Subject: small air impact wrench for M6 joints

We build air tools, and we want to add a small pistol-grip pneumatic impact wrench to the range. Our customers assemble pumps and switch cabinets with M6 bolts of class 10.9, which need 14 N m. One operator drives about 1,000 bolts a shift and has to loosen some again. The striking parts should last a year of single-shift work. We expect to sell 2,000 tools a year.

The tool works inside cabinets and hangs from a balancer between bolts. Please keep it under 175 mm long, 205 mm high and 1.4 kg. The balancer's hook is 4 mm wire. Sockets have the 3/8 inch square to ISO 1174 and are held by a cross pin. The air line gives 6.3 bar with oil mist, and the hoses end in an R 1/4 male nipple.

Operators wear thin gloves. The trigger should need no more than 25 N. Direction and power must be set without tools, with at least three power levels, and the blows must not shift either setting. Spent air must not blow at the operator or the parts. Stations are laid out left- and right-handed, so the direction of that air has to be changed by hand.

The factory cost should stay under 120 euros, and all new tooling together under 60,000 euros. We are a machine shop. Two fitters do the assembly, with hand tools and an arbor press.

# The design

**What 14 N m and 1,000 bolts a shift ask for**

A blow peaks well above the torque it leaves in the bolt, and operators will hammer on joints that are already tight. I size the output shaft (the anvil) for peaks of 70 N m, five times the target. The rotor is still turning when a blow lands, so its drive gets 25 N m, an estimate to be tested. At 20 blows a bolt, a year of 250 shifts brings 5 million blows, so the striking parts must stay below their fatigue limit. I also allow 200 N of push or side pull from the hand.

**A motor that cannot do it alone**

The motor is a six-vane rotor, 25.85 mm across, set 2 mm off centre in a 30 mm bore 32 mm long. It sweeps π(17² − 13²) × 32 = 12.1 cm³ a turn, less 1.4 cm³ for the vanes, so about 10.6 cm³. At 0.63 MPa that is at best 10.6 × 0.63 / 2π = 1.06 N m. Driving the bolt directly would take thirteen times the volume. Blows have to make up the difference.

**Hammers that rock instead of slide**

One choice is a hammer that slides back against a spring to let go. With the 11.7 mm striking length I want, it must retreat 11.7 mm. The tool is 156.3 mm long without that, so only 7 mm of the 175 would be left for a compressed spring. Hammers that rock on pins need no lengthwise travel and no spring.

One hammer would be cheaper than two. At a contact radius of about 7 mm it would push the anvil sideways with 70 / 0.007 = 10 kN. Two opposite hammers share this as 5 kN each, and the side forces cancel.

The cam on the rotor's nose holds each hammer's tail in a notch. When the anvil stalls, the cam rocks the leading wings out over the anvil's two jaws, whose flanks slope 3 degrees. The frame spins on, the jaws lift the trailing wings, and the leading wings tilt in for the next blow. Tilted 6 degrees in, a wing overlaps its jaw by 2.2 mm; tilted out, it clears by 0.27 mm. Wings and jaws are symmetrical, so loosening works the same way.

Each hammer turns on a 4 mm hardened dowel. The blow lands near the front, so the front end takes about 0.7 of 5 kN: 3.5 kN / 12.6 mm² = 280 MPa in shear. Bending is the harder case, at an estimated 510 to 650 MPa, still to be tested.

The user's push goes from the anvil through the cam and a spacer into the front ball bearing, and so past the hammer frame and the rotor.

**Air up the grip, spent air down it**

An outlet on the side of the head would be the shortest way out, but it blows across the work. I take the spent air down the front of the grip, beside the supply, to a slotted cover underneath. The cover turns by hand, and an O-ring holds it by friction.

The throttle valve lies straight behind the trigger and moves 2.5 mm. Its ring seals on about 6 mm, so opening takes 0.63 × 28 = 18 N plus 2.5 N of spring. A seal on 8 mm would need 32 N against the air alone and miss the target.

Power could be set with a needle screw, but blows would work it round. A hollow valve with ports of 4, 2.6, 2 and 1.5 mm, clicked by a sprung ball, gives four levels. A second hollow valve, turned 90 degrees by a lever, feeds one of two motor ports and vents the other. A sprung ball holds this one too, at either end of its swing.

Air that leaks forward along the rotor drains through two 2 mm holes to the exhaust, so the hammer case keeps its grease.

**Housings within 1.4 kg and 60,000 euros**

Iron adds about 4.5 g per cm³ over aluminium. The estimated mass is 1.2 kg, so the 0.2 kg in hand would be gone after 45 cm³ of casting, and the three housings hold more than that. They are A356, heat-treated to T6.

The tooling limit settles the process. Pressure dies cost several times as much as gravity dies and cannot hold a sand core, which the body's curved exhaust passage needs. So all three are gravity die castings, with draft and machining stock. Only the body has a core; the cover's passages can all be drilled or milled from outside.

**Steel where it strikes, iron where it seals**

- Anvil, hammers and cam are 16MnCr5, carburised and ground. The hammers start as investment castings, because their outline would waste much bar. The anvil is turned, then milled.
- Frame and rotor are 42CrMo4, turned, milled, hardened and ground. The rotor drives the cam by a milled hexagon, which needs no gear-cutting machine. Taken as a 7.9 mm round, it sees 16 × 25 / (π × 7.9³) = 258 MPa.
- Cylinder and end plates are ground cast iron, and the vanes are phenolic laminate.
- Valve bushes are turned brass, and the anvil's nose bush is phosphor bronze.
- The trigger is glass-filled nylon from one small mould.

Bearings (6900), dowels, spring pins, screws, nitrile O-rings, balls, the shim and the silencer gauze are bought.

**0.04 mm at each end of the rotor**

The rotor must not rub the end plates, yet gaps there leak air. Holding every length tightly enough would cost more than measuring. The rear bearing alone locates the rotor, and a shim under its outer ring, picked or lapped, sets 0.04 mm a side. The front journal slides in its bearing. The pack stands 0.05 mm proud of the body, so the cover clamps it through the gasket.

**Two fitters and an arbor press**

1. Assemble throttle and trigger, push them into the grip and pin them.
2. Shim and build the motor, and slide it in from the rear.
3. Press the bushes into the cover and fit the valves. Screw on gasket, cover and hanger, whose tongue holds the direction valve down.
4. Build the hammer unit and slide it on the rotor's hexagon.
5. Fit the hammer case with its bush and four M5 screws.
6. Add exhaust cover, hose fitting and nameplate.

**Check against the brief**

- Length: met, 156.3 mm from square to rear rib, under 175 mm.
- Height: met, about 186 mm from hanger to exhaust cover, under 205 mm.
- Mass: about 1.2 kg by estimate; to be weighed.
- Drive: 9.48 mm square, within ISO 1174's 9.44 to 9.53 mm, with 10 mm of flat before the root radius and a 3 mm cross hole. The shank cuts the corners to 11.93 mm; if the standard asks for more, it must be thicker.
- Hose: met, Rp 1/4 in a steel fitting.
- Hook: met, 5.5 mm eye for 4 mm wire.
- Trigger: met by calculation, about 20 N to open and 17 N held at full travel, against 25 N.
- Power and direction: four levels and two held positions, set by hand, met; holding under blows and use in thin gloves to be tested.
- Exhaust: met, leaves below the grip and turns by hand.
- 14 N m: not met yet. I estimate 16 to 40 N m, depending on the joint. That is too much, at worst enough to break the bolt, so the power ports must be sized by torque tests on the customers' joints until each joint has a level that settles at 14 N m; smaller ports will slow the run-down. The model that follows still has the untried ports, and it can't be released until they are settled.
- A year's life: not shown; to be tested once the anvil and cam are strengthened as below.
- Cost and tooling: not costed; to be worked out against 120 and 60,000 euros before release. Gravity dies, the single core, the milled hexagon, the shim and the bought parts serve them.

Weak spots:

- The anvil's jaw roots have the least margin: an estimated 860 MPa against a fatigue limit of about 900. The shoulder of the cam's hub is close behind, at about 850. That is too close for estimates: the jaws need a thicker core or larger root radii, and the hub's shoulder, drawn sharp, needs a radius.
- The frame keeps only 2 mm of steel outside each hammer pin, because the case bore leaves no room for more. Its stress under a blow has yet to be calculated.
- The case wall is 1.35 mm thick beside the screw recesses; it carries no air pressure.
- The three lower power ports throttle the air on purpose.
- The throttle stem has no seal of its own, so a little oily air escapes along it towards the finger while the trigger is held. This stays open until the stem gets a seal whose friction keeps the trigger within 25 N.

design.py (build123d, millimetres) builds the pieces and their assembly, and ends with product, the parts list, where each made piece names the folder of its shop programs. Part 1 of 2:

FILE: design.py
"""Pneumatic pistol-grip impact wrench: 3/8 inch square drive, six-vane motor, two rocking hammers."""
import math
from functools import cache

from build123d import *

# x runs rearward along the tool's axis from the body's front face. Pieces on that axis are built along their own Z, with Y up.
CUT = Mode.SUBTRACT
AXIS_H, BAR = 148.3, 6.3
RUN, END_PLAY, SLIP, CLEAR, PRESS, EDGE = 0.04, 0.1, 0.1, 0.2, 0.03, 0.3  # running, end, slip and free play; interference; chamfer
BUSH_RUN, PIN_PLAY, ROOM = 0.07, 0.4, 0.6  # play in a bush that closes as it is pressed in, under a cross pin, and between parts that pass
CORD, GLAND_W, SQUEEZED, LEAD, LEAD_L = 1.5, 2, 2.4, 0.8, 0.7  # O-rings: cord, groove width, bore less groove root, lead-in
DRAFT, STOCK, BODY_STOCK = 1.5, 1, 1.5  # of the castings
ALUMINIUM, TEMPER = "aluminium A356", "T6 before machining: 6 h at 535 C, water quench, 4 h at 155 C"  # by the foundry, with the casting
JOINTING = "rubber NBR"
CASE_STEEL, ALLOY, FREE_STEEL = "case-hardening steel 16MnCr5", "alloy steel 42CrMo4", "free-cutting steel 11SMnPb30"

# Flanges and screws
SCREW_Y, SCREW_Z, CORNER_R, CROWN, KEEL = 16.5, 17.5, 5.5, 18, 25
SCREWS = [(side * SCREW_Y, level * SCREW_Z) for level in (1, -1) for side in (1, -1)]
SCREW_D, TAP_DRILL, CLEAR_D, TAP_L, TAP_DRILL_L = 5, 4.2, 5.5, 11, 13.5
FLANGE_T, SPOT, SPOT_D, WASHER_D, WASHER_T = 5.5, 0.5, 12, 9.2, 1.2
GASKET_T, GASKET_GAP, GASKET_R = 1, 0.8, CORNER_R + 0.1  # free and squeezed
MOTOR_PROUD = 0.05  # +-0.06 (three ground lengths +-0.01, the bore's depth +-0.03), so the gasket clamps the motor by 0.19 to 0.31

# Body; the grip runs between a front line (x, z) and a back line (x, width, z)
BODY_L, BAND_L, BAND_H, NECK_R = 47.5, 4.5, 0.5, 12
MOTOR_D, REGISTER_D, SHOULDER_L = 38, 36, 3
GRIP_FRONT = [(-9, -16), (-9, -28), (-8.5, -40), (-7.2, -48), (-5.6, -52), (-2, -53.2), (2, -54), (5.3, -55.7), (7.4, -59), (9.3, -66),
              (12.1, -81), (14.7, -96), (14.4, -102.5), (12.3, -109), (9.6, -116), (7.5, -122)]
GRIP_BACK = [(54, 41, -16), (52, 35.5, -22), (49, 30, -27.5), (46.3, 27.3, -32.5), (45.5, 26.3, -37), (46.2, 26, -43), (49.4, 26, -61),
             (53, 26, -81), (55.6, 26, -96), (56.9, 26.4, -107), (56.3, 27, -115), (55, 27, -122)]  # widths
GRIP_STATIONS = 32
GRIP_SECTION = [(0, 0), (0.01, 0.96), (0.08, 1.12), (0.92, 1.12), (0.99, 0.96), (1, 0)]
LIP_Z, LIP_SLOPE = -46.5, 15
HEEL, EXHAUST_TILT, INLET_TILT, EXHAUST_FROM_HEEL, INLET_FROM_HEEL = (33, 0, -117.5), 4, -12, 10.5, 13
EXHAUST_AT = Pos(HEEL) * Rot(0, EXHAUST_TILT, 0) * Pos(-EXHAUST_FROM_HEEL, 0, 0)
INLET_AT = Pos(HEEL) * Rot(0, INLET_TILT, 0) * Pos(INLET_FROM_HEEL, 0, 0)
EXHAUST_X, OUTLET_X, INLET_X, CORE_D = 14.25, 24.5, 36.5, 9  # cored passages
EXHAUST_WAY = [(EXHAUST_X, -12, 6.5, 24), (EXHAUST_X, -23, 6.5, 24), (EXHAUST_X, -31, 6.5, 18), (EXHAUST_X, -47, 6.5, 18),
               (20, -63, 12, 16), (24, -99, 10, 14), (23, -109, 10, 11), (21.5, -130, 10, 11)]  # x, z, length, width
SUPPLY_Z, SUPPLY_D, VENT, WAY_D = -24.5, 5, (9.5, -21.5), 4  # drilled passages
BLEED_D, BLEED_PITCH, BLEED_W, BLEED_Z = 2, 4, 9, -21.5  # air that leaks along the rotor goes to the exhaust, not into the clutch's grease
PAD_Y, PLATE_Z, PLATE_L, PLATE_H, PLATE_T, RIVET_PITCH, RIVET_D, RIVET_L = 23, 3.5, 32.5, 14, 0.5, 28, 1.6, 3
PAD_L, PAD_H, PAD_T, NUMBER_PAD_Z, NUMBER_PAD_H = 37, 19.5, 2, -12.5, 8
RIVET_XS = [(BODY_L + side * RIVET_PITCH) / 2 for side in (-1, 1)]

# Hammer case
CASE_L, CASE_D, NOSE_D, NOSE_L, DOME_R, CASE_DRAFT, NOSE_R, NOSE_ROOT_R = 56, 43.4, 27.5, 13.3, 8, 0.6, 1.8, 3.5
SCALLOP_R, SCALLOP_L = 8, 21.5  # long enough to lay the screws in from the side
SCALLOP_AT, SCREW_ANGLE = math.hypot(SCREW_Y, SCREW_Z) - WASHER_D / 2 - 0.1 + SCALLOP_R, math.degrees(math.atan2(SCREW_Z, SCREW_Y))
SCALLOP_ANGLES = [SCREW_ANGLE, 180 - SCREW_ANGLE, 180 + SCREW_ANGLE, -SCREW_ANGLE]
CASE_DEPTH, CASE_FLOOR_R, CASE_BUSH_D, BUSH_FLANGE_D, BUSH_FLANGE_T = 39.5, 3, 18, 24, 1

# Motor
BORE_D, ECCENTRIC, CYLINDER_L, FRONT_PLATE_T, REAR_PLATE_T, RIM_L, RIM_D = 30, 2, 32, 10, 9, 2.5, 30
BEARING_BORE, BEARING_D, BEARING_W = 10, 22, 6
BEARING_RELIEF_D, REAR_RELIEF_T, FRONT_RELIEF_T, BLEED_AT = 17, 0.8, 2.2, 8
# Each bearing has one tight ring. The rear one (k5, J6) alone locates the rotor, which floats in the front one (g5, M6),
# so that the user's push goes through the front bearing's balls into the front plate, and not into the rotor
REAR_JOURNAL_D, FRONT_JOURNAL_D, FLOAT = BEARING_BORE + 0.004, BEARING_BORE - 0.008, 0.3
REAR_SEAT_D, FRONT_SEAT_D = BEARING_D, BEARING_D - 0.01
CYLINDER_X = BODY_L + MOTOR_PROUD - REAR_PLATE_T - CYLINDER_L
BEARING_X = CYLINDER_X - FRONT_PLATE_T
PORT_R, PORT_ANGLES, PORT_D, POCKET_R, POCKET_W, POCKET_L = 16.25, (45, 135), 3.5, 12.25, 3, 6
LIFT_R, LIFT_W, LIFT_T, LIFT_SPAN = 8, 2, 1, 25
OUTLET_W, OUTLET_L, DOWEL, SMALL_PIN_D, PIN_D = 6, 18, (4, 15.5), 2.5, 3
FRONT_DOWEL_L, REAR_DOWEL_L, DOWEL_IN, DOWEL_DEPTH, DOWEL_HOLE, PLATE_DOWEL_DEPTH = 8, 16, 4.5, 5, 3, 4
ROTOR_D, ROTOR_SHOULDER_D, ROTOR_END_PLAY = BORE_D - 2 * ECCENTRIC - 0.15, 12, 0.04
SHIM_BORE, SHIM_D, SHIM_T = 15, 21, 0.5  # under the rear bearing's outer ring; picked or lapped to 0.01, it centres the rotor between the plates
REAR_SEAT_L = BEARING_W + SHIM_T
VANES, SLOT_W, SLOT_ROOT, SAW_D, VANE_H, VANE_T = 6, 2, 4, 80, 8.7, 1.85
DRIVE_HEX, DRIVE_L, DRIVE_ROOT_R, DRIVE_DEPTH = 8, 8, 1, 7
DRIVE_CORNER_R, DRIVE_CORNER_D = 0.8, 8.8  # the cam's hexagon has round corners, and the rotor's are turned off to clear them

# Impact mechanism
REAR_SPACER_T, FRONT_SPACER_T, SPACER_D, SPACER_HUB_D, SPACER_HUB_AT = 3, 1.5, 28, 13.5, 2
FRAME_D, FRAME_L, FRAME_FRONT_T, WINDOW_L, BAR_T, FRAME_BORE, CAM_HUB_D, FRAME_BUSH_L = 35, 30, 6.5, 19.5, 7.4, 18.5, 14, 3
FRAME_X = BEARING_X - REAR_SPACER_T - END_PLAY - FRAME_L
WINDOW_X = FRAME_X + FRAME_FRONT_T
PIVOT_R, PIVOT_D, HAMMER_L, TILT = 13.5, 4, WINDOW_L - 2 * END_PLAY, 6
PIVOT_HOLE, HAMMER_BORE = PIVOT_D + 0.02, PIVOT_D + 0.05
PIVOT_BOSS_R, PIVOT_BLEND_R = FRAME_D / 2 - PIVOT_R, 6  # a boss flush with the frame's rim leaves a tough core behind the hammer's pin
WING = [(5.8, 3.1), (9.3, 5.1), (14.8, 5.1)]  # foot and top of the striking face, and heel, from the tool's axis
ARCH_AT, ARCH_R, HAMMER_OUTER, WING_ROOT_R, TAIL_R, TAIL_D, RELIEF_R, RELIEF_ANGLE = 3.1, 6.2, 17.2, 2.2, 8, 4, 1.1, 30
CAM_D, CAM_T, NOTCH_W, NOTCH_FLOOR_R, CHIP_ROOM = 17.8, 7, TAIL_D + CLEAR, 0.5, 0.5
NOTCH_L = CAM_T + CLEAR + NOTCH_FLOOR_R
CAM_L = CAM_T + FRAME_L - FRAME_FRONT_T - WINDOW_L + 2 * END_PLAY  # its hub bears on the rear spacer, so the frame takes no push
CAM_X, WING_L, TAIL_AT = WINDOW_X + WINDOW_L - END_PLAY - CAM_T, HAMMER_L - CAM_T - ROOM, HAMMER_L - CAM_T
LAG = math.degrees(math.asin((PIVOT_R - TAIL_R) * math.sin(math.radians(TILT)) / TAIL_R))  # of the cam, for one TILT
JAW_D, JAW_ANGLE, JAW_CORE_D, JAW_ROOT_R, COLLAR_T, SHANK_ROOT_R = 16, 42, 8.5, 2.2, 1.8, 0.5
JAW_FOOT_R = 1.5  # the jaws run out into the collar inside the frame's front flange, ahead of the hammers
STRIKE_ANGLE, JAW_SLOPE = 63, 3  # from a hammer's pin to the jaw's corner, and of the flank from radial: the hammers rock out at a friction of 0.27
PILOT_D, PILOT_L, THRUST_D, THRUST_T = 5, 3, 8, 0.5  # the anvil's pilot runs in the cam, and its boss takes the push clear of the jaws

# Anvil: 3/8 inch driving square to ISO 1174-2
TIP_X, ANVIL_D, SQUARE, SQUARE_L, SQUARE_ROOT_R, SOCKET_PIN_D, SOCKET_PIN_AT = -70.5, 12, 9.48, 12, 2, 3, 5.3
THRUST_AT = CAM_X - END_PLAY - TIP_X
ANVIL_L, JAW_END, JAW_L = THRUST_AT + PILOT_L, THRUST_AT - THRUST_T, CAM_X - END_PLAY - THRUST_T - WINDOW_X + JAW_FOOT_R

# Trigger and throttle
THROTTLE_Z, TRAVEL, TRIGGER_W, TRIGGER_H, TRIGGER_R, TRIGGER_WAIST, FINGER_R, TRIGGER_PIN_X = -37, 2.5, 14, 21.5, 2.5, 8.6, 14, -3
TRIGGER_PIN_D = 1.5  # under a third of the valve's stem
TRIGGER_PLAY, TRIGGER_WALL, STEM_IN = 0.4, 2, 6
GUIDE_L, GUIDE_PLAY = 2.5, 0.15  # the trigger's top wall runs on in a slot of the body, and keeps it square to its pocket
GATE_ROOM = 0.8  # behind the guide at full travel, for the vestige of the gate on its end
GUIDE_DEPTH = GUIDE_L + TRAVEL + GATE_ROOM
THROTTLE_FRONT_D, THROTTLE_D, THROTTLE_WAIST_D, THROTTLE_DEPTH, SEAT_X, SEAT_D = 13.5, 11, 8, 41, 31.5, 7.4
THROTTLE_PIN_X, THROTTLE_MOUTH_D, THROTTLE_MOUTH_X, FRONT_LAND_X, THROTTLE_PORT_D = 4.75, 14.3, 6.5, 10.5, 3.5
THROTTLE_RINGS = [(THROTTLE_FRONT_D, 8.2), (THROTTLE_D, 20), (THROTTLE_D, 29.7)]  # bore and x
THROTTLE_WAISTS = [(FRONT_LAND_X, 17.5), (22, 27)]  # exhaust crossing and outlet
STEM_D, STEM_WAIST_D, STEM_WAIST_X, POPPET_D, POPPET_T, SPIGOT_D, KEEPER_D, SEAT_CORD = 5, 3, 20, 9, 2, 4.6, 4.2, 1.9
SEAT_L, ENTRY_D, ENTRY_X = (SEAT_D - STEM_D) / 2 / math.tan(math.radians(30)), 12, THROTTLE_WAISTS[0][1]  # cones of 60 degrees
THROTTLE_SPRING = dict(wire=0.5, outer=6, active_coils=4, free_length=10.5, fitted_length=THROTTLE_DEPTH - SEAT_X - POPPET_T)

# Rear cover and its valves
COVER_X, UPPER_T, BLOCK_L, RIB_L, RIB_W, DECK = BODY_L + GASKET_GAP, 9.5, 30.5, 37.5, 12, 14.5
BLOCK, BLOCK_R, BOSS_D, RIDGE_W, RIDGE_TOP = [(9.5, -7), (6, 9.8)], 6, 16.2, 34, 28
VALVE_AT, VALVE_D, VALVE_BUSH_D, VALVE_BUSH_L, VALVE_BORE = 17.5, 10, 13, 22, 4.5
VALVE_RING, FEED_LEVEL, VENT_LEVEL, VALVE_FLAT, VENT_NECK_D, SWING = -3, -8, -16, 3.5, 6.8, 45  # levels from the deck
HEAD_D, HEAD_T, HUB_D, HUB_H, LEVER_L, LEVER_D, POST_D, POST_H = 15, 6.2, 8, 7, 9, 8.2, 5.5, 16.5
VALVE_RING_ROOT = VALVE_D - 2 * (CORD - 0.17)  # a light squeeze, packed with grease, so that a thumb turns it
EAR_D, EAR_OUT, EAR_WAY_W, EAR_WAY_Z = 3, 5, 17, DECK + HEAD_T + 1  # the lever's stops, and their way through the hanger
REGULATOR_Z, KNOB_D, KNOB_T, REGULATOR_PIN_AT, REGULATOR_PIN_DROP = -21.5, 14.5, 6.5, 26.5, 4
SERRATIONS, SERRATION = 48, 0.3  # count and module of the knob's straight grip
REGULATOR_D, REGULATOR_BUSH_D, REGULATOR_BUSH_AT, REGULATOR_BUSH_L, REGULATOR_RING, CHAMBER_D, CHAMBER_AT = 8, 11, 9.5, 14, 21.5, 9, 5
RECESS_D, RECESS_T = 16, 3  # vent channel in the cover's face
SETTINGS = {0: WAY_D, 90: 2.6, 180: 2, 270: 1.5}  # angle and port of each power setting
BALL_D, DETENT_BORE, DIMPLE_D, DIMPLE_L = 3, 3.1, 2.2, 0.3
DETENT_SPRING = dict(wire=0.4, outer=2.8, active_coils=5, free_length=7, fitted_length=5.6)
SINK = BALL_D / 2 - math.sqrt(BALL_D ** 2 - DIMPLE_D ** 2) / 2
LEVER_BALL = Vector(0, DECK + HEAD_T / 2, VALVE_AT - HEAD_D / 2 + SINK - BALL_D / 2)
KNOB_BALL = Vector(0, REGULATOR_Z + KNOB_D / 2 - SINK + BALL_D / 2, RIB_L - KNOB_T / 2)
DETENT_L = BALL_D / 2 + DETENT_SPRING["fitted_length"]
HANGER_T, HANGER_BEND_R, EYE_Z, EYE_R, EYE_D, FOOT_R, TONGUE_W, TONGUE_L, ARCH_Z = 1.2, 1.8, 31.8, 5.5, 5.5, 5, 9, 10, 25.4
LEAN_Z, LEAN = 26.2, 10
TONGUE_Z = DECK + HUB_H + 0.2  # set with a feeler before the screws are tightened

# Hose fitting and exhaust cover. The fitting is a reducing bush to ISO 7-1: its Rp 1/4 takes the hose's R 1/4 nipple on 11 of full thread,
# and its R 3/8 tightens in the grip on its 1 : 16 taper, with sealant. The taper is cut but not drawn
PIPE_D, PIPE_PITCH, PIPE_DRILL, HOSE_THREAD_L, HEX, HEX_L, HEX_GAP, FITTING_BORE = 13.16, 1.337, 11.8, 14, 19, 12, 1.5, 8.5
INLET_D, INLET_TAPER, INLET_GAUGE_L, INLET_L = 16.66, 1 / 16, 6.4, 12
INLET_DRILL, INLET_DRILL_L, INLET_TAP_L, INLET_MOUTH_D, INLET_MOUTH_L = 15.3, 18.5, 16, 17, 2.5
EXHAUST_D, EXHAUST_L, EXHAUST_GAP, SLOTS, SLOT_FIRST, SLOT_PITCH, SLOT_H, SLOT_SHORT, SLOT_TURN = 19, 31, 1.4, 3, 7.6, 7.2, 3.5, 2.5, -15
NECK_D, NECK_L, NECK_PIN_AT, NECK_RING, EXHAUST_BORE, EXHAUST_BORE_L, BUFFER_CORD = 16, 10, 3.5, 7.5, 11, 36, 1.8
NECK_DEPTH, NECK_MOUTH_D, NECK_MOUTH_L = NECK_L + 0.5, 17, 5.5  # the mouth lets the O-ring pass the pin's hole
GAUZE_T, GAUZE_WIRES, GAUZE_PITCH, GAUZE_MESH = 0.6, 20, 1.6, 1.1


def polar(radius, angle):
    return radius * math.cos(math.radians(angle)), radius * math.sin(math.radians(angle))


def turned(outline, mode=Mode.ADD):
    """Revolves (diameter, z) points about Z; a third number rounds that corner."""
    with BuildSketch(Plane.XZ) as half:
        Polygon(*[(p[0] / 2, p[1]) for p in outline], align=None)
        for d, z, radius in (p for p in outline if len(p) == 3):
            fillet(half.vertices().sort_by_distance((d / 2, z, 0))[0], radius)
    revolve(half.sketch, Axis.Z, mode=mode)


def rod(d, start, end, edge=EDGE):
    """A cylinder on Z with chamfered ends."""
    turned([(0, start), (d - 2 * edge, start), (d, start + edge), (d, end - edge), (d - 2 * edge, end), (0, end)])


def groove(root, middle, width=GLAND_W):
    turned([(root, middle - width / 2), (60, middle - width / 2), (60, middle + width / 2), (root, middle + width / 2)], CUT)


def hole(d, depth, at, along=(0, 0, 1), point=0):
    """A hole from a point along a direction; point is the drill's angle, where its cone stays."""
    start = Plane(at, z_dir=along)
    add(Solid.make_cylinder(d / 2, depth, start), mode=CUT)
    if point:
        add(Solid.make_cone(d / 2, 0, d / 2 / math.tan(math.radians(point / 2)), start.offset(depth)), mode=CUT)


def flange_centres(keel=True):
    """The four screws and two crowns; the keel covers the air passages under the motor."""
    return [SCREWS[0], (0, CROWN), SCREWS[1], SCREWS[3], (0, -KEEL if keel else -CROWN), SCREWS[2]]


def flange(radius, keel=True):
    with BuildSketch() as outline:
        Polygon(*flange_centres(keel), align=None)
        offset(amount=radius)
    return outline.sketch


@cache
def body_core():
    """The sand core: motor bore, bleed channel, throttle bore, outlet chamber, exhaust and inlet passages, with their prints."""
    with BuildPart() as core:
        for x, z, length, width in EXHAUST_WAY:
            with BuildSketch(Plane.XY.offset(z)), Locations((x, 0)):
                RectangleRounded(length, width, 0.4 * length)
        loft(ruled=True)
        with BuildSketch(Plane.YZ.offset(-14)):
            Circle(REGISTER_D / 2 - STOCK)
        extrude(amount=BODY_L + 28)
        with BuildPart() as bleed:
            with BuildSketch(Plane.XY.offset(BLEED_Z)), Locations(((SHOULDER_L + EXHAUST_X) / 2, 0)):
                RectangleRounded(EXHAUST_X - SHOULDER_L, BLEED_W, 2)
            extrude(amount=-BLEED_Z / 2)
            fillet(bleed.edges().group_by(Axis.Z)[0], 1.5)
        with BuildSketch(Plane.YZ.offset(-20)), Locations((0, THROTTLE_Z)):
            Circle(CORE_D / 2)
        extrude(amount=20 + THROTTLE_DEPTH - STOCK)
        with BuildPart() as chamber:
            with BuildSketch(Plane.YZ.offset(OUTLET_X)), Locations((0, THROTTLE_Z)):
                Circle(THROTTLE_FRONT_D / 2)
                SlotCenterPoint((0, 5), (0, SUPPLY_Z - 1.5 - THROTTLE_Z), 7)
            extrude(amount=2.5, both=True)
            fillet(chamber.edges().filter_by(Axis.X), 2)
            fillet([e for face in chamber.faces().filter_by(Axis.X) for e in face.edges()], 1.5)
        with Locations(Plane((OUTLET_X + 1, 0, THROTTLE_Z), z_dir=(1, 0, 0))):  # leads the bush's last O-ring in
            Cone(THROTTLE_FRONT_D / 2 - 0.1, CORE_D / 2 - 0.2, 4.2, align=(Align.CENTER, Align.CENTER, Align.MIN))
        top = Vector(INLET_X, 0, THROTTLE_Z - 1)
        with BuildSketch(Plane(top, x_dir=(0, 1, 0), z_dir=INLET_AT.position - top)):
            Ellipse(CORE_D / 2 + 0.3, CORE_D / 2 - 0.3)
        extrude(amount=(INLET_AT.position - top).length + 13)
    return core.part


def grip():
    """One smooth skin a side, through sections that fan from the front line to the back line."""
    front_line, back_line = Spline(*[(x, 0, z) for x, z in GRIP_FRONT]), Spline(*GRIP_BACK)
    section = [Bezier(*GRIP_SECTION) @ (k / 16) for k in range(17)]
    rows = []
    for k in range(GRIP_STATIONS + 1):
        front, (x, width, z) = front_line @ (k / GRIP_STATIONS), back_line @ (k / GRIP_STATIONS)
        rows.append([front + (Vector(x, 0, z) - front) * p.X + Vector(0, p.Y * width / 2, 0) for p in section])
    far = Face.make_surface_from_array_of_points(rows, tol=0.02)
    near = far.mirror(Plane.XZ)
    ends = [Face(Wire([side.edges().sort_by(Axis.Z)[k] for side in (far, near)])) for k in (0, -1)]
    return Solid(Shell([far, near, *ends]))

@cache
def body_casting():
    """The body's outside as cast, parted on its middle plane, with stock on its ends and under the grip."""
    skin, handle = BODY_STOCK, grip()
    toe, back = (EXHAUST_AT * Pos(-35, 0, -skin)).position, (INLET_AT * Pos(20, 0, -skin)).position
    with BuildPart() as ends:
        with BuildSketch(Plane.XZ):
            Polygon((-skin, 30), (-skin, LIP_Z), (toe.X, LIP_Z + (toe.X + skin) * math.tan(math.radians(LIP_SLOPE))), (toe.X, toe.Z),
                    (HEEL[0], HEEL[2] - skin), (back.X, back.Z), (back.X, THROTTLE_Z), (BODY_L + skin, THROTTLE_Z), (BODY_L + skin, 30), align=None)
        extrude(amount=25, both=True, taper=DRAFT)
    with BuildPart() as bands:
        for start in (-BAND_L, BODY_L - BAND_L):
            with BuildSketch(Plane.YZ.offset(start)):
                add(flange(CORNER_R))
            extrude(amount=2 * BAND_L)
        add(ends.part, mode=Mode.INTERSECT)
    with BuildPart() as casting:
        with BuildSketch(Plane.YZ.offset(-15)):
            add(flange(CORNER_R - BAND_H, keel=False))
        extrude(amount=BODY_L + 30)
        add(handle)
        add(ends.part, mode=Mode.INTERSECT)
        fillet([e for e in casting.edges() if e.bounding_box().size.X > 4 and -KEEL < e.center().Z < -SCREW_Z - 1], NECK_R)
        add(bands.part)
        for side in (1, -1):
            with BuildSketch(Plane.XZ.offset(side * (PAD_Y - PAD_T))):
                with Locations((BODY_L / 2, PLATE_Z)):
                    RectangleRounded(PAD_L + 1, PAD_H + 1, 3)
                with Locations((BODY_L / 2, NUMBER_PAD_Z)):
                    RectangleRounded(PLATE_L + 2, NUMBER_PAD_H + 1, 2)
            extrude(amount=side * PAD_T, taper=22)
        with BuildSketch(Plane.XZ.offset(PAD_Y - PLATE_T)), Locations((BODY_L / 2, PLATE_Z)):
            RectangleRounded(PLATE_L + 2 * ROOM, PLATE_H + 2 * ROOM, 1)
        extrude(amount=1, mode=CUT)
    return casting.part


def trigger_pocket():
    with BuildSketch() as pocket:
        RectangleRounded(TRIGGER_W + 2 * TRIGGER_PLAY, TRIGGER_H + 2 * TRIGGER_PLAY, TRIGGER_R + TRIGGER_PLAY)
    return pocket.sketch


def guide_slot(play=0.0):
    """The top of the trigger's pocket, which is cut deeper; with play, what slides in it."""
    with BuildSketch() as slot, Locations((0, TRIGGER_H / 2 - TRIGGER_R)):
        SlotCenterToCenter(TRIGGER_W - 2 * TRIGGER_R, 2 * (TRIGGER_R + TRIGGER_PLAY - play))
    return slot.sketch


BODY_WAYS = [(SUPPLY_D, (0, SUPPLY_Z), OUTLET_X), (WAY_D, VENT, EXHAUST_X)]  # drilled from the rear face: diameter, place, end
BODY_PIN_HOLES = [(SMALL_PIN_D, 30, (THROTTLE_PIN_X, -15, THROTTLE_Z - THROTTLE_FRONT_D / 2), (0, 1, 0)),
                  (PIN_D, 30, (EXHAUST_AT * Pos(NECK_D / 2, -15, NECK_PIN_AT)).position, (0, 1, 0)),
                  *[(RIVET_D, RIVET_L - PLATE_T + END_PLAY, (x, PLATE_T - PAD_Y, PLATE_Z), (0, 1, 0)) for x in RIVET_XS]]


def make_body():
    with BuildPart() as body:
        add(body_casting())
        add(body_core(), mode=CUT)
        with Locations((-10, 0, LIP_Z + 40), (BODY_L + 10, 0, 0)):
            Box(20, 60, 80, mode=CUT)
        with Locations(EXHAUST_AT * Pos(0, 0, -10), INLET_AT * Pos(0, 0, -10)):
            Box(50, 40, 20, mode=CUT)
        hole(REGISTER_D, BODY_L, (0, 0, 0), (1, 0, 0))
        hole(MOTOR_D, BODY_L, (SHOULDER_L, 0, 0), (1, 0, 0))
        for y, z in SCREWS:
            for x, way in ((0, 1), (BODY_L, -1)):
                hole(SCREW_D, TAP_L, (x, y, z), (way, 0, 0))
                hole(TAP_DRILL, TAP_DRILL_L, (x, y, z), (way, 0, 0), 140)
        for d, at, end in BODY_WAYS:
            hole(d, BODY_L - end, (BODY_L, *at), (-1, 0, 0), 140)
        for outline, depth in ((trigger_pocket(), TRAVEL), (guide_slot(), GUIDE_DEPTH)):
            with BuildSketch(Plane.YZ.offset(depth)), Locations((0, THROTTLE_Z)):
                add(outline)
            extrude(amount=-15, mode=CUT)
        hole(THROTTLE_MOUTH_D, THROTTLE_MOUTH_X, (0, 0, THROTTLE_Z), (1, 0, 0), 118)
        hole(ENTRY_D, ENTRY_X, (0, 0, THROTTLE_Z), (1, 0, 0), 60)
        hole(THROTTLE_FRONT_D, EXHAUST_X, (0, 0, THROTTLE_Z), (1, 0, 0))
        hole(THROTTLE_D, THROTTLE_DEPTH, (0, 0, THROTTLE_Z), (1, 0, 0))
        hole(NECK_MOUTH_D, NECK_MOUTH_L, EXHAUST_AT.position, EXHAUST_AT.z_axis.direction, 118)
        hole(NECK_D, NECK_DEPTH, EXHAUST_AT.position, EXHAUST_AT.z_axis.direction)
        hole(INLET_MOUTH_D, INLET_MOUTH_L, INLET_AT.position, INLET_AT.z_axis.direction)
        hole(INLET_D, INLET_TAP_L, INLET_AT.position, INLET_AT.z_axis.direction)
        hole(INLET_DRILL, INLET_DRILL_L, INLET_AT.position, INLET_AT.z_axis.direction, 140)
        for drilled in BODY_PIN_HOLES:
            hole(*drilled, point=118)
    return body.part


@cache
def case_casting():
    """The case's outside as cast, parted at its flange."""
    lean, shoulder = 2 * math.tan(math.radians(CASE_DRAFT)), NOSE_L - CASE_L
    dome_d = CASE_D + lean * (shoulder + DOME_R + FLANGE_T)
    with BuildPart() as casting:
        with BuildSketch(Plane.XZ) as half:
            with BuildLine():
                barrel = Polyline((0, 0), (CASE_D / 2, 0), (CASE_D / 2, -FLANGE_T), (dome_d / 2, shoulder + DOME_R))
                dome = TangentArc(barrel @ 1, (NOSE_D / 2 + 0.3, shoulder), tangent=barrel % 1)
                Polyline(dome @ 1, (NOSE_D / 2, -CASE_L), (0, -CASE_L), (0, 0))
            make_face()
            for z, radius in ((shoulder, NOSE_ROOT_R), (-CASE_L, NOSE_R)):
                fillet(half.vertices().sort_by_distance((NOSE_D / 2, z, 0))[0], radius)
        revolve(axis=Axis.Z)
        with BuildSketch(Plane.XY.offset(STOCK)):
            add(flange(CORNER_R + 0.1, keel=False))
        extrude(amount=-(STOCK + FLANGE_T + SPOT), taper=DRAFT)
    return casting.part


CASE_BORE = [(REGISTER_D + SQUEEZED + LEAD, 0), (REGISTER_D + SQUEEZED, -LEAD / 2), (REGISTER_D + SQUEEZED, -GLAND_W),
             (REGISTER_D, -GLAND_W), (REGISTER_D, -CASE_DEPTH, CASE_FLOOR_R), (CASE_BUSH_D - 0.6, -CASE_DEPTH)]


def make_hammer_case():
    with BuildPart() as case:
        add(case_casting())
        split(bisect_by=Plane.XY, keep=Keep.BOTTOM)
        turned([(0, 0), *CASE_BORE, (0, -CASE_DEPTH)], CUT)
        hole(CASE_BUSH_D, CASE_L, (0, 0, -CASE_L))
        for angle in SCALLOP_ANGLES:
            hole(2 * SCALLOP_R, SCALLOP_L, (*polar(SCALLOP_AT, angle), -FLANGE_T), (0, 0, -1))
        for x, y in SCREWS:
            hole(CLEAR_D, FLANGE_T, (x, y, -FLANGE_T))
    return case.part


@cache
def cover_casting():
    """The cover as cast, parted behind its flange."""
    parting = Plane.XY.offset(FLANGE_T + SPOT)
    with BuildPart() as block:
        with BuildSketch(Plane.XY.offset(2)):
            Polygon(*BLOCK, *[(-x, y) for x, y in BLOCK[::-1]], align=None)
            offset(amount=BLOCK_R)
        extrude(amount=BLOCK_L - 2, taper=DRAFT)
        fillet(block.edges().group_by(Axis.Z)[-1], 4.5)
        with BuildSketch(Plane.XY.offset(2)), Locations((0, REGULATOR_Z + 6)):
            SlotCenterToCenter(12, BOSS_D, rotation=90)
        extrude(amount=BLOCK_L - 2, taper=1)
        fillet([e for e in block.edges(Select.NEW) if e.center().Z > 3], 2)
    with BuildPart() as casting:
        with BuildSketch(parting):
            add(flange(CORNER_R))
            split(bisect_by=Plane.XZ.offset(4), keep=Keep.BOTTOM)
        extrude(amount=UPPER_T + SPOT - parting.origin.Z, taper=DRAFT)
        split(bisect_by=Plane((0, -3, parting.origin.Z), z_dir=(0, 0.5, -1)))
        with BuildSketch(parting):
            add(flange(CORNER_R))
        extrude(amount=-(parting.origin.Z + STOCK), taper=DRAFT)
        fillet([e for e in casting.edges().filter_by(Axis.X) if e.length > 2 * SCREW_Y and abs(e.center().Y) < 10], 8)
        add(block.part)
        fillet(casting.edges(Select.NEW), 0.8)
        with BuildPart():  # the rib over the knob
            with BuildSketch(Plane.XY.offset(VALVE_AT)), Locations((0, -0.2)):
                Rectangle(RIB_W + 1, 2 * DECK + 1)
            extrude(amount=RIB_L - VALVE_AT, taper=DRAFT)
            split(bisect_by=Plane((0, 3, RIB_L), z_dir=(0, -0.4, -1)))
            fillet([e for e in edges() if abs(e.center().X) > 1 and e.center().Z > BLOCK_L and e.center().Y > -10], 3.5)
        for rise, drop in ((0, 0), (-3.5, 7)):  # the ridge that guards the hanger
            with BuildSketch(parting.offset(rise)), Locations((0, RIDGE_TOP - 8 - drop)):
                RectangleRounded(RIDGE_W + rise / 4, 16, 4)
        loft()
        with BuildSketch(parting), Locations((0, RIDGE_TOP - 8)):
            RectangleRounded(RIDGE_W, 16, 4)
        extrude(amount=3.2, taper=DRAFT)
    return casting.part


def feed_way(angle):
    """The hole from a motor passage on the cover's face to the reversing bush."""
    start = Vector(*polar(PORT_R - 0.5, angle))
    across, back = polar(VALVE_BUSH_D / 2, 90 - math.copysign(SWING, start.X))
    way = (Vector(across, DECK + FEED_LEVEL, VALVE_AT - back) - start).normalized()
    return WAY_D, 21, start - way * 3, way


COVER_FACE_HOLES = [(WAY_D, VALVE_AT - 4, (0, DECK + VENT_LEVEL)), (SUPPLY_D, CHAMBER_AT + 1, (0, SUPPLY_Z)), (DOWEL_HOLE, 3, DOWEL)]
COVER_CROSS_HOLES = [*map(feed_way, PORT_ANGLES), (PIN_D, 20, (-10, REGULATOR_Z - REGULATOR_PIN_DROP, REGULATOR_PIN_AT), (1, 0, 0)),
                     (DETENT_BORE, DETENT_L + 2, LEVER_BALL + (0, 0, 2), (0, 0, -1)), (DETENT_BORE, DETENT_L + 2, KNOB_BALL - (0, 2, 0), (0, 1, 0))]


def make_rear_cover():
    with BuildPart() as cover:
        add(cover_casting())
        with Locations((0, 0, -5)):
            Box(80, 80, 10, mode=CUT)
        with Locations((0, DECK + 10, UPPER_T + 20)):
            Box(80, 20, 40, mode=CUT)
        for x, y in SCREWS:
            hole(SPOT_D, BLOCK_L, (x, y, UPPER_T if y > 0 else FLANGE_T))
            hole(CLEAR_D, UPPER_T, (x, y, 0))
        with BuildSketch():
            Circle(RECESS_D / 2)
            SlotCenterPoint(Vector(VENT) / 2, VENT, WAY_D)
        extrude(amount=RECESS_T, mode=CUT)
        for d, depth, at in COVER_FACE_HOLES:
            hole(d, depth, (*at, 0), point=140)
        hole(VALVE_BUSH_D, VALVE_BUSH_L, (0, DECK, VALVE_AT), (0, -1, 0))
        hole(SUPPLY_D, DECK - REGULATOR_Z, (0, DECK, VALVE_AT), (0, -1, 0))
        hole(KNOB_D + ROOM, RIB_L, (0, REGULATOR_Z, BLOCK_L))
        hole(CHAMBER_D, BLOCK_L - CHAMBER_AT, (0, REGULATOR_Z, CHAMBER_AT))
        hole(REGULATOR_BUSH_D, BLOCK_L - REGULATOR_BUSH_AT, (0, REGULATOR_Z, REGULATOR_BUSH_AT))
        for drilled in COVER_CROSS_HOLES:
            hole(*drilled, point=118)
    return cover.part


GASKET_HOLES = [*[(at, SCREW_D + 0.2) for at in SCREWS], *[(polar(PORT_R, angle), PORT_D) for angle in PORT_ANGLES],
                ((0, SUPPLY_Z), SUPPLY_D), (VENT, WAY_D), (DOWEL, DOWEL_HOLE), ((0, 0), BEARING_RELIEF_D)]


def make_gasket():
    with BuildPart() as gasket:
        with BuildSketch():
            add(flange(GASKET_R))
            for at, d in GASKET_HOLES:
                with Locations(at):
                    Circle(d / 2, mode=CUT)
        extrude(amount=GASKET_T)
    return gasket.part


def hanger_plate():
    """The hanger's flat part: two feet, an arch over the reversing valve, and the eye."""
    with BuildSketch() as plate:
        with Locations(*SCREWS[:2]):
            Circle(FOOT_R)
        with Locations((0, EYE_Z)):
            Circle(EYE_R)
        Polygon((EYE_R, ARCH_Z), (0, EYE_Z), (-EYE_R, ARCH_Z), align=None)
        for side in (1, -1):
            SlotCenterPoint((side * SCREW_Y / 2, (SCREW_Z + EYE_Z) / 2), (0, EYE_Z), 2 * FOOT_R - 1)
        for width, top in ((TONGUE_W + 3, ARCH_Z), (EAR_WAY_W, EAR_WAY_Z)):
            with Locations((0, top - 6)):
                RectangleRounded(width, 12, 1, mode=CUT)
        fillet([v for v in plate.vertices() if v.Y > ARCH_Z + 1 or abs(v.X) > TONGUE_W], 2)
        with Locations(*SCREWS[:2]):
            Circle(CLEAR_D / 2, mode=CUT)
        with Locations((0, EYE_Z)):
            Circle(EYE_D / 2, mode=CUT)
    return plate.sketch


def make_hanger():
    knuckle = Axis((0, LEAN_Z, HANGER_T + HANGER_BEND_R), (1, 0, 0))
    allowance = math.radians(LEAN) * (HANGER_BEND_R + 0.43 * HANGER_T)
    with BuildPart() as eye:
        extrude(Pos(0, -allowance) * hanger_plate(), HANGER_T)
        split(bisect_by=Plane.XZ.offset(-LEAN_Z), keep=Keep.BOTTOM)
    with BuildPart() as hanger:
        extrude(hanger_plate(), HANGER_T)
        split(bisect_by=Plane.XZ.offset(-LEAN_Z))
        revolve(eye.faces().sort_by(Axis.Y)[0], knuckle, LEAN)
        add(eye.part.rotate(knuckle, LEAN))
        with BuildSketch(Plane.YZ) as tongue:
            Polygon((ARCH_Z, 0), (ARCH_Z, HANGER_T), (TONGUE_Z + HANGER_T, HANGER_T), (TONGUE_Z + HANGER_T, TONGUE_L), (TONGUE_Z, TONGUE_L), (TONGUE_Z, 0), align=None)
            fillet(tongue.vertices().sort_by_distance((TONGUE_Z + HANGER_T, HANGER_T, 0))[0], HANGER_BEND_R)
            fillet(tongue.vertices().sort_by_distance((TONGUE_Z, 0, 0))[0], HANGER_BEND_R + HANGER_T)
        extrude(amount=TONGUE_W / 2, both=True)
    return hanger.part


def make_nameplate():
    with BuildPart() as plate:
        with BuildSketch():
            RectangleRounded(PLATE_L, PLATE_H, 0.8)
            with GridLocations(RIVET_PITCH, 0, 2, 1):
                Circle(RIVET_D / 2 + 0.15, mode=CUT)
        extrude(amount=PLATE_T)
    return plate.part


CASE_BUSH_L, CASE_BUSH_OUT = CASE_L - CASE_DEPTH, CASE_BUSH_D + 1.5 * PRESS
CASE_BUSH = [(CASE_BUSH_OUT - 2 * EDGE, 0), (CASE_BUSH_OUT, 0.8), (CASE_BUSH_OUT, CASE_BUSH_L), (BUSH_FLANGE_D, CASE_BUSH_L)]


def make_case_bush():
    with BuildPart() as bush:
        turned([(ANVIL_D, 0), *CASE_BUSH, (BUSH_FLANGE_D, CASE_BUSH_L + BUSH_FLANGE_T), (ANVIL_D, CASE_BUSH_L + BUSH_FLANGE_T)])
    return bush.part


def jaw_outline():
    """Two jaws with sloped flanks on a round core."""
    corner, way = Vector(polar(JAW_D / 2, JAW_ANGLE / 2)), Vector(polar(JAW_CORE_D / 2, JAW_ANGLE / 2 - JAW_SLOPE))
    foot, top = corner - way, corner + way
    with BuildSketch() as jaws:
        with PolarLocations(0, 2):
            Polygon((foot.X, -foot.Y), (top.X, -top.Y), (top.X, top.Y), (foot.X, foot.Y), align=None)
        Circle(JAW_CORE_D / 2)
        fillet([v for v in jaws.vertices() if Vector(v).length < JAW_D / 2 and abs(v.Y) > 1], JAW_ROOT_R)
    return jaws.sketch


COLLAR_AT = JAW_END - JAW_L - COLLAR_T
SHANK = [(SQUARE, 0), (ANVIL_D - BUSH_RUN, 1.2), (ANVIL_D - BUSH_RUN, COLLAR_AT, SHANK_ROOT_R), (JAW_D, COLLAR_AT)]
PILOT = [(PILOT_D - BUSH_RUN - 2 * EDGE, ANVIL_L), (PILOT_D - BUSH_RUN, ANVIL_L - EDGE), (PILOT_D - BUSH_RUN, THRUST_AT, EDGE),
         (THRUST_D, THRUST_AT), (THRUST_D, JAW_END), (JAW_D, JAW_END)]


def make_anvil():
    with BuildPart() as anvil:
        turned([(0, 0), *SHANK, *PILOT[::-1], (0, ANVIL_L)])
        with BuildSketch(Plane.XY.offset(JAW_END)):
            Circle(JAW_D)
            add(jaw_outline(), mode=CUT)
        extrude(amount=-JAW_L, mode=CUT)
        fillet([e for e in anvil.edges() if abs(e.center().Z - JAW_END + JAW_L) < 0.01 and math.hypot(e.center().X, e.center().Y) < JAW_D / 2 - 0.1], JAW_FOOT_R)
        for angle in range(45, 360, 90):
            with BuildSketch(Plane.XZ.rotated((0, 0, angle))), Locations((SQUARE / 2 + 3, 0)):
                RectangleRounded(6, 2 * SQUARE_L, SQUARE_ROOT_R)
            extrude(amount=ANVIL_D / 2, both=True, mode=CUT)
        hole(SOCKET_PIN_D, ANVIL_D, (*polar(ANVIL_D / 2, 45), SOCKET_PIN_AT), (-1, -1, 0))
    return anvil.part


def wing_outline(blended=True):
    """About the tool's axis, untilted: two wings, the pin's boss, and the arch that the jaws pass under."""
    left = [(-x, y) for x, y in WING]
    with BuildSketch() as wings:
        with BuildLine():
            Polyline(*left[::-1], *WING)
            ThreePointArc(WING[2], (0, HAMMER_OUTER), left[2])
        make_face()
        fillet(wings.vertices().filter_by(lambda v: abs(v.X) > WING[1][0] + 1), 0.8)
        fillet(wings.vertices().filter_by(lambda v: abs(abs(v.X) - WING[1][0]) < 0.01), WING_ROOT_R)
        with Locations((0, PIVOT_R)):
            Circle(PIVOT_BOSS_R)
        if blended:
            fillet(wings.vertices().filter_by(lambda v: v.Y > PIVOT_R + 1), PIVOT_BLEND_R)
        with Locations((0, ARCH_AT)):
            Circle(ARCH_R, mode=CUT)
    return wings.sketch

def tail_outline():
    """The hammer's back, which clears the cam, and its round tail between two reliefs."""
    out, up = polar(TAIL_D / 2 + RELIEF_R, RELIEF_ANGLE)
    with BuildSketch() as tail:
        add(wing_outline())
        split(bisect_by=Plane.XZ.offset(-ARCH_AT - ARCH_R), keep=Keep.BOTTOM)
        Polygon((0, TAIL_R), (out, TAIL_R + up), (-out, TAIL_R + up), align=None)
        with Locations((out, TAIL_R + up), (-out, TAIL_R + up)):
            Circle(RELIEF_R, mode=CUT)
        with Locations((0, TAIL_R)):
            Circle(TAIL_D / 2)
    return tail.sketch


def make_hammer():
    with BuildPart() as hammer:
        extrude(wing_outline(), WING_L, dir=(0, 0, 1))
        extrude(Pos(0, 0, WING_L) * tail_outline(), HAMMER_L - WING_L, dir=(0, 0, 1))
        hole(2 * ARCH_R, TAIL_AT, (0, ARCH_AT, 0))
        hole(HAMMER_BORE, HAMMER_L, (0, PIVOT_R, 0))
    return hammer.part


def make_hammer_frame():
    with BuildPart() as frame:
        rod(FRAME_D, 0, FRAME_L)
        hole(CAM_HUB_D, FRAME_L, (0, 0, 0))
        hole(FRAME_BORE, FRAME_FRONT_T + WINDOW_L, (0, 0, 0))
        for side in (1, -1):
            with Locations((0, side * (BAR_T + FRAME_D) / 2, FRAME_FRONT_T + WINDOW_L / 2)):
                Box(2 * FRAME_D, FRAME_D, WINDOW_L, mode=CUT)
            hole(PIVOT_HOLE, FRAME_L, (0, side * PIVOT_R, 0))
    return frame.part


def make_frame_bush():
    with BuildPart() as bush:
        rod(FRAME_BORE - RUN, 0, FRAME_BUSH_L)
        turned([(0, 0), (ANVIL_D, 0), (ANVIL_D, FRAME_BUSH_L - SHANK_ROOT_R), (ANVIL_D + 2 * SHANK_ROOT_R, FRAME_BUSH_L), (0, FRAME_BUSH_L)], CUT)
    return bush.part


def make_front_spacer():
    with BuildPart() as spacer:
        rod(SPACER_D, 0, FRONT_SPACER_T)
        hole(ANVIL_D + CLEAR, FRONT_SPACER_T, (0, 0, 0))
    return spacer.part


def make_rear_spacer():
    with BuildPart() as spacer:
        rod(SPACER_D, 0, SPACER_HUB_AT)
        rod(SPACER_HUB_D, 1, REAR_SPACER_T)
        hole(BEARING_BORE + CLEAR, REAR_SPACER_T, (0, 0, 0))
    return spacer.part


def cam_notches():
    with BuildSketch() as notches, GridLocations(0, 2 * (TAIL_R - CLEAR) + 4, 1, 2):
        SlotCenterToCenter(4, NOTCH_W, rotation=90)
    return notches.sketch


def drive_socket():
    with BuildSketch() as socket:
        RegularPolygon(DRIVE_HEX / 2, 6, major_radius=False)
        fillet(socket.vertices(), DRIVE_CORNER_R)
    return socket.sketch


PILOT_MOUTH_D, DRIVE_MOUTH_D = PILOT_D + LEAD, DRIVE_HEX + 2 * LEAD


def make_cam():
    with BuildPart() as cam:
        rod(CAM_D, 0, CAM_T)
        rod(CAM_HUB_D - RUN, 1, CAM_L)
        hole(PILOT_D, CAM_L, (0, 0, 0))
        hole(PILOT_MOUTH_D, 1, (0, 0, -1), point=90)
        hole(DRIVE_HEX, DRIVE_DEPTH + CHIP_ROOM, (0, 0, CAM_L), (0, 0, -1), 140)
        hole(DRIVE_MOUTH_D, 1, (0, 0, CAM_L + 1), (0, 0, -1), 120)
        with BuildSketch(Plane.XY.offset(CAM_L)):
            add(drive_socket())
        extrude(amount=-DRIVE_DEPTH, mode=CUT)
        with BuildPart(mode=CUT) as notches:
            extrude(cam_notches(), NOTCH_L)
            fillet(notches.edges().group_by(Axis.Z)[-1], NOTCH_FLOOR_R)
    return cam.part


# The rotor's steps from the cylinder's front end: diameter, start, end
DRIVE_AT = CAM_X + CAM_L - DRIVE_DEPTH + CHIP_ROOM - CYLINDER_X
ROTOR_STEPS = [(FRONT_JOURNAL_D, DRIVE_AT, BEARING_W - FRONT_PLATE_T + FLOAT),
               (ROTOR_D, ROTOR_END_PLAY, CYLINDER_L - ROTOR_END_PLAY),
               (REAR_JOURNAL_D, CYLINDER_L + REAR_PLATE_T - BEARING_W, CYLINDER_L + REAR_PLATE_T - ROOM)]
DRIVE_TIP = [(DRIVE_HEX - 2 * EDGE, DRIVE_AT), (DRIVE_CORNER_D, DRIVE_AT + LEAD_L),
             (DRIVE_CORNER_D, DRIVE_AT + DRIVE_L - DRIVE_ROOT_R), (FRONT_JOURNAL_D, DRIVE_AT + DRIVE_L - EDGE)]


def make_rotor():
    front, drum, rear = ROTOR_STEPS
    with BuildPart() as rotor:
        turned([(0, DRIVE_AT), *DRIVE_TIP, (FRONT_JOURNAL_D, 0), (0, 0)])
        for angle in range(30, 360, 60):
            with BuildSketch(Plane.XZ.rotated((0, 0, angle))), Locations(((DRIVE_HEX - SLIP) / 2 + 2, DRIVE_AT)):
                RectangleRounded(4, 2 * DRIVE_L, DRIVE_ROOT_R)
            extrude(amount=DRIVE_HEX / 2, both=True, mode=CUT)
        rod(REAR_JOURNAL_D, 0, rear[2])
        for d, start, end in ((ROTOR_SHOULDER_D, front[2], rear[1]), drum):
            turned([(0, start), (d, start), (d, end), (0, end)])
        for k in range(VANES):
            with BuildSketch(Plane.XZ.rotated((0, 0, k * 360 / VANES))), Locations((SLOT_ROOT + SAW_D / 2, CYLINDER_L / 2)):
                Circle(SAW_D / 2)
            extrude(amount=SLOT_W / 2, both=True, mode=CUT)
    return rotor.part


def make_vane():
    """Lies flat, its tip along X."""
    with BuildPart() as vane:
        with BuildSketch():
            with Locations((0, SAW_D / 2 - VANE_H)):
                Circle(SAW_D / 2)
            Rectangle(CYLINDER_L - END_PLAY, 2 * VANE_H, align=(Align.CENTER, Align.MAX), mode=Mode.INTERSECT)
        extrude(amount=VANE_T / 2, both=True)
    return vane.part


def vane_reach(angle):
    """How far from the rotor's axis a vane's tip stands when it touches the bore."""
    along, across = polar(ECCENTRIC, -90 - angle)
    return along + math.sqrt((BORE_D / 2) ** 2 - (abs(across) + VANE_T / 2) ** 2) - 0.01


def make_cylinder():
    with BuildPart() as cylinder:
        rod(MOTOR_D - RUN, 0, CYLINDER_L)
        hole(BORE_D, CYLINDER_L, (0, -ECCENTRIC, 0))
        for angle in PORT_ANGLES:
            hole(PORT_D, CYLINDER_L, (*polar(PORT_R, angle), 0))
            for z in (0, CYLINDER_L - POCKET_L):
                with BuildSketch(Plane.XY.offset(z)):
                    SlotCenterPoint(polar((POCKET_R + PORT_R) / 2, angle), polar(PORT_R, angle), POCKET_W)
                extrude(amount=POCKET_L, mode=CUT)
        with BuildSketch(Plane.XZ), Locations((0, EXHAUST_X - CYLINDER_X)):
            SlotOverall(OUTLET_L, OUTLET_W)
        extrude(amount=MOTOR_D, mode=CUT)
        hole(SMALL_PIN_D, DOWEL_DEPTH, (*DOWEL, 0), point=140)
        hole(SMALL_PIN_D, DOWEL_DEPTH, (*DOWEL, CYLINDER_L), (0, 0, -1), 140)
    return cylinder.part


def bearing_pocket(d, depth, relief, thickness, stock=0.0):
    """From an end plate's outer face at z = 0: the bearing's seat, a relief for its inner ring, and the shaft's hole."""
    seat, floor = d - 2 * stock, depth - stock
    return [(seat, 0), (seat, floor), (BEARING_RELIEF_D, floor), (BEARING_RELIEF_D, BEARING_W + relief),
            (ROTOR_SHOULDER_D + CLEAR, BEARING_W + relief), (ROTOR_SHOULDER_D + CLEAR, thickness)]


PLATE_NOSE = [(REGISTER_D - 1, -RIM_L), (REGISTER_D - RUN, 1 - RIM_L), (REGISTER_D - RUN, SHOULDER_L - BEARING_X), (MOTOR_D - RUN, SHOULDER_L - BEARING_X)]
BLEED_HOLES = [(BLEED_D, (MOTOR_D - BEARING_RELIEF_D) / 2 + 1, (side * BLEED_PITCH / 2, -MOTOR_D / 2, BLEED_AT), (0, 1, 0)) for side in (1, -1)]


def make_front_plate():
    with BuildPart() as plate:
        turned([*PLATE_NOSE, (MOTOR_D - RUN, FRONT_PLATE_T), *bearing_pocket(FRONT_SEAT_D, BEARING_W, FRONT_RELIEF_T, FRONT_PLATE_T)[::-1], (RIM_D, 0), (RIM_D, -RIM_L)])
        hole(DOWEL_HOLE, PLATE_DOWEL_DEPTH, (*DOWEL, FRONT_PLATE_T), (0, 0, -1), 118)
        for drilled in BLEED_HOLES:
            hole(*drilled, point=118)
    return plate.part


def make_rear_plate():
    """Built from its face on the cylinder."""
    with BuildPart() as plate:
        turned([*[(d, REAR_PLATE_T - z) for d, z in bearing_pocket(REAR_SEAT_D, REAR_SEAT_L, REAR_RELIEF_T, REAR_PLATE_T)], (MOTOR_D - RUN, 0), (MOTOR_D - RUN, REAR_PLATE_T)])
        hole(DOWEL_HOLE, REAR_PLATE_T, (*DOWEL, 0))
        for angle in PORT_ANGLES:
            hole(PORT_D, REAR_PLATE_T, (*polar(PORT_R, angle), 0))
            with BuildSketch():  # leads air under the vanes
                SlotCenterPoint(polar((LIFT_R + PORT_R) / 2, angle), polar(PORT_R, angle), LIFT_W)
                SlotArc(Edge.make_circle(LIFT_R, start_angle=angle - LIFT_SPAN, end_angle=angle + LIFT_SPAN), LIFT_W)
            extrude(amount=LIFT_T, mode=CUT)
    return plate.part


THROTTLE_GROOVES = [(THROTTLE_FRONT_D - SMALL_PIN_D - PIN_PLAY, THROTTLE_PIN_X, SMALL_PIN_D + CLEAR),
                    *[(bore - SQUEEZED, x, GLAND_W) for bore, x in THROTTLE_RINGS],
                    *[(THROTTLE_WAIST_D, (a + b) / 2, b - a) for a, b in THROTTLE_WAISTS]]  # root, middle, width


def make_throttle_bush():
    with BuildPart() as bush:
        rod(THROTTLE_D - RUN, TRAVEL, SEAT_X)
        rod(THROTTLE_FRONT_D - RUN, TRAVEL, FRONT_LAND_X)
        for root, middle, width in THROTTLE_GROOVES:
            groove(root, middle, width)
        turned([(0, 0), (STEM_D, 0), (STEM_D, SEAT_X - SEAT_L), (SEAT_D, SEAT_X), (0, SEAT_X)], CUT)
        hole(THROTTLE_PORT_D, THROTTLE_D, (0, -THROTTLE_D / 2, OUTLET_X), (0, 1, 0))
    return bush.part


STEM_END, KEEPER_X, KEEPER_T = CLEAR - STEM_IN, SEAT_X - SEAT_CORD, 0.8  # the keeper holds the seat ring on


def make_throttle_valve():
    d, back = STEM_D - RUN, SEAT_X + POPPET_T
    with BuildPart() as valve:
        turned([(0, STEM_END), (d - 2 * EDGE, STEM_END), (d, STEM_END + EDGE), (d, STEM_WAIST_X), (STEM_WAIST_D, STEM_WAIST_X),
                (STEM_WAIST_D, KEEPER_X - KEEPER_T), (KEEPER_D, KEEPER_X - KEEPER_T), (KEEPER_D, KEEPER_X), (STEM_WAIST_D, KEEPER_X),
                (STEM_WAIST_D, SEAT_X), (POPPET_D, SEAT_X), (POPPET_D, back), (SPIGOT_D, back), (SPIGOT_D, back + POPPET_T), (0, back + POPPET_T)])
        hole(TRIGGER_PIN_D, STEM_D, (-STEM_D / 2, 0, TRIGGER_PIN_X), (1, 0, 0))
    return valve.part


def trigger_outside():
    lean = FINGER_R * math.tan(math.radians(1))
    with BuildPart() as trigger:
        with BuildSketch(Plane.YZ) as side:
            Trapezoid(TRIGGER_H, FINGER_R, 89, rotation=180, align=(Align.CENTER, Align.MIN))
            with Locations((0, -TRIGGER_WAIST - FINGER_R)):
                Circle(FINGER_R, mode=CUT)
            fillet(side.vertices().group_by(Axis.Y)[0], 3)
        extrude(amount=TRIGGER_W, both=True)
        for side in (1, -1):
            split(bisect_by=Plane((side * TRIGGER_W / 2, 0, 0), z_dir=(-side * FINGER_R, 0, lean)))
        fillet([e for e in trigger.edges() if abs(e.center().X) > 1 and e.center().Z < -1], TRIGGER_R)
    return trigger.part


def trigger_moulding():
    with BuildPart() as trigger:
        add(trigger_outside())
        with BuildSketch() as pockets:
            Rectangle(TRIGGER_W - 2 * TRIGGER_WALL, TRIGGER_H - 2 * TRIGGER_WALL)
            Rectangle(TRIGGER_W, STEM_D + 2 * TRIGGER_WALL - 0.6, mode=CUT)
            fillet(pockets.vertices(), 1)
        extrude(amount=-STEM_IN - 0.8, taper=1, mode=CUT)
        fillet(trigger.edges(Select.LAST).group_by(Axis.Z)[0], 0.6)
        with BuildSketch():
            add(guide_slot(GUIDE_PLAY))
            add(pockets.sketch, mode=CUT)
        extrude(amount=GUIDE_L)
        hole(STEM_D + SLIP, STEM_IN, (0, 0, -STEM_IN))
    return trigger.part


def make_trigger():
    with BuildPart() as trigger:
        add(trigger_moulding())
        hole(TRIGGER_PIN_D, TRIGGER_W, (-TRIGGER_W / 2, 0, TRIGGER_PIN_X), (1, 0, 0))
    return trigger.part


VALVE_PORTS = [(180 - SWING, FEED_LEVEL), (180 + SWING, FEED_LEVEL), (180, VENT_LEVEL)]  # angle and level


def make_reversing_bush():
    with BuildPart() as bush:
        rod(VALVE_BUSH_D + PRESS, -VALVE_BUSH_L, 0)
        turned([(0, -VALVE_BUSH_L), (VALVE_D, -VALVE_BUSH_L), (VALVE_D, -LEAD_L), (VALVE_D + LEAD, 0), (0, 0)], CUT)
        for angle, level in VALVE_PORTS:
            hole(WAY_D, VALVE_D, (0, 0, level), polar(1, angle))
    return bush.part
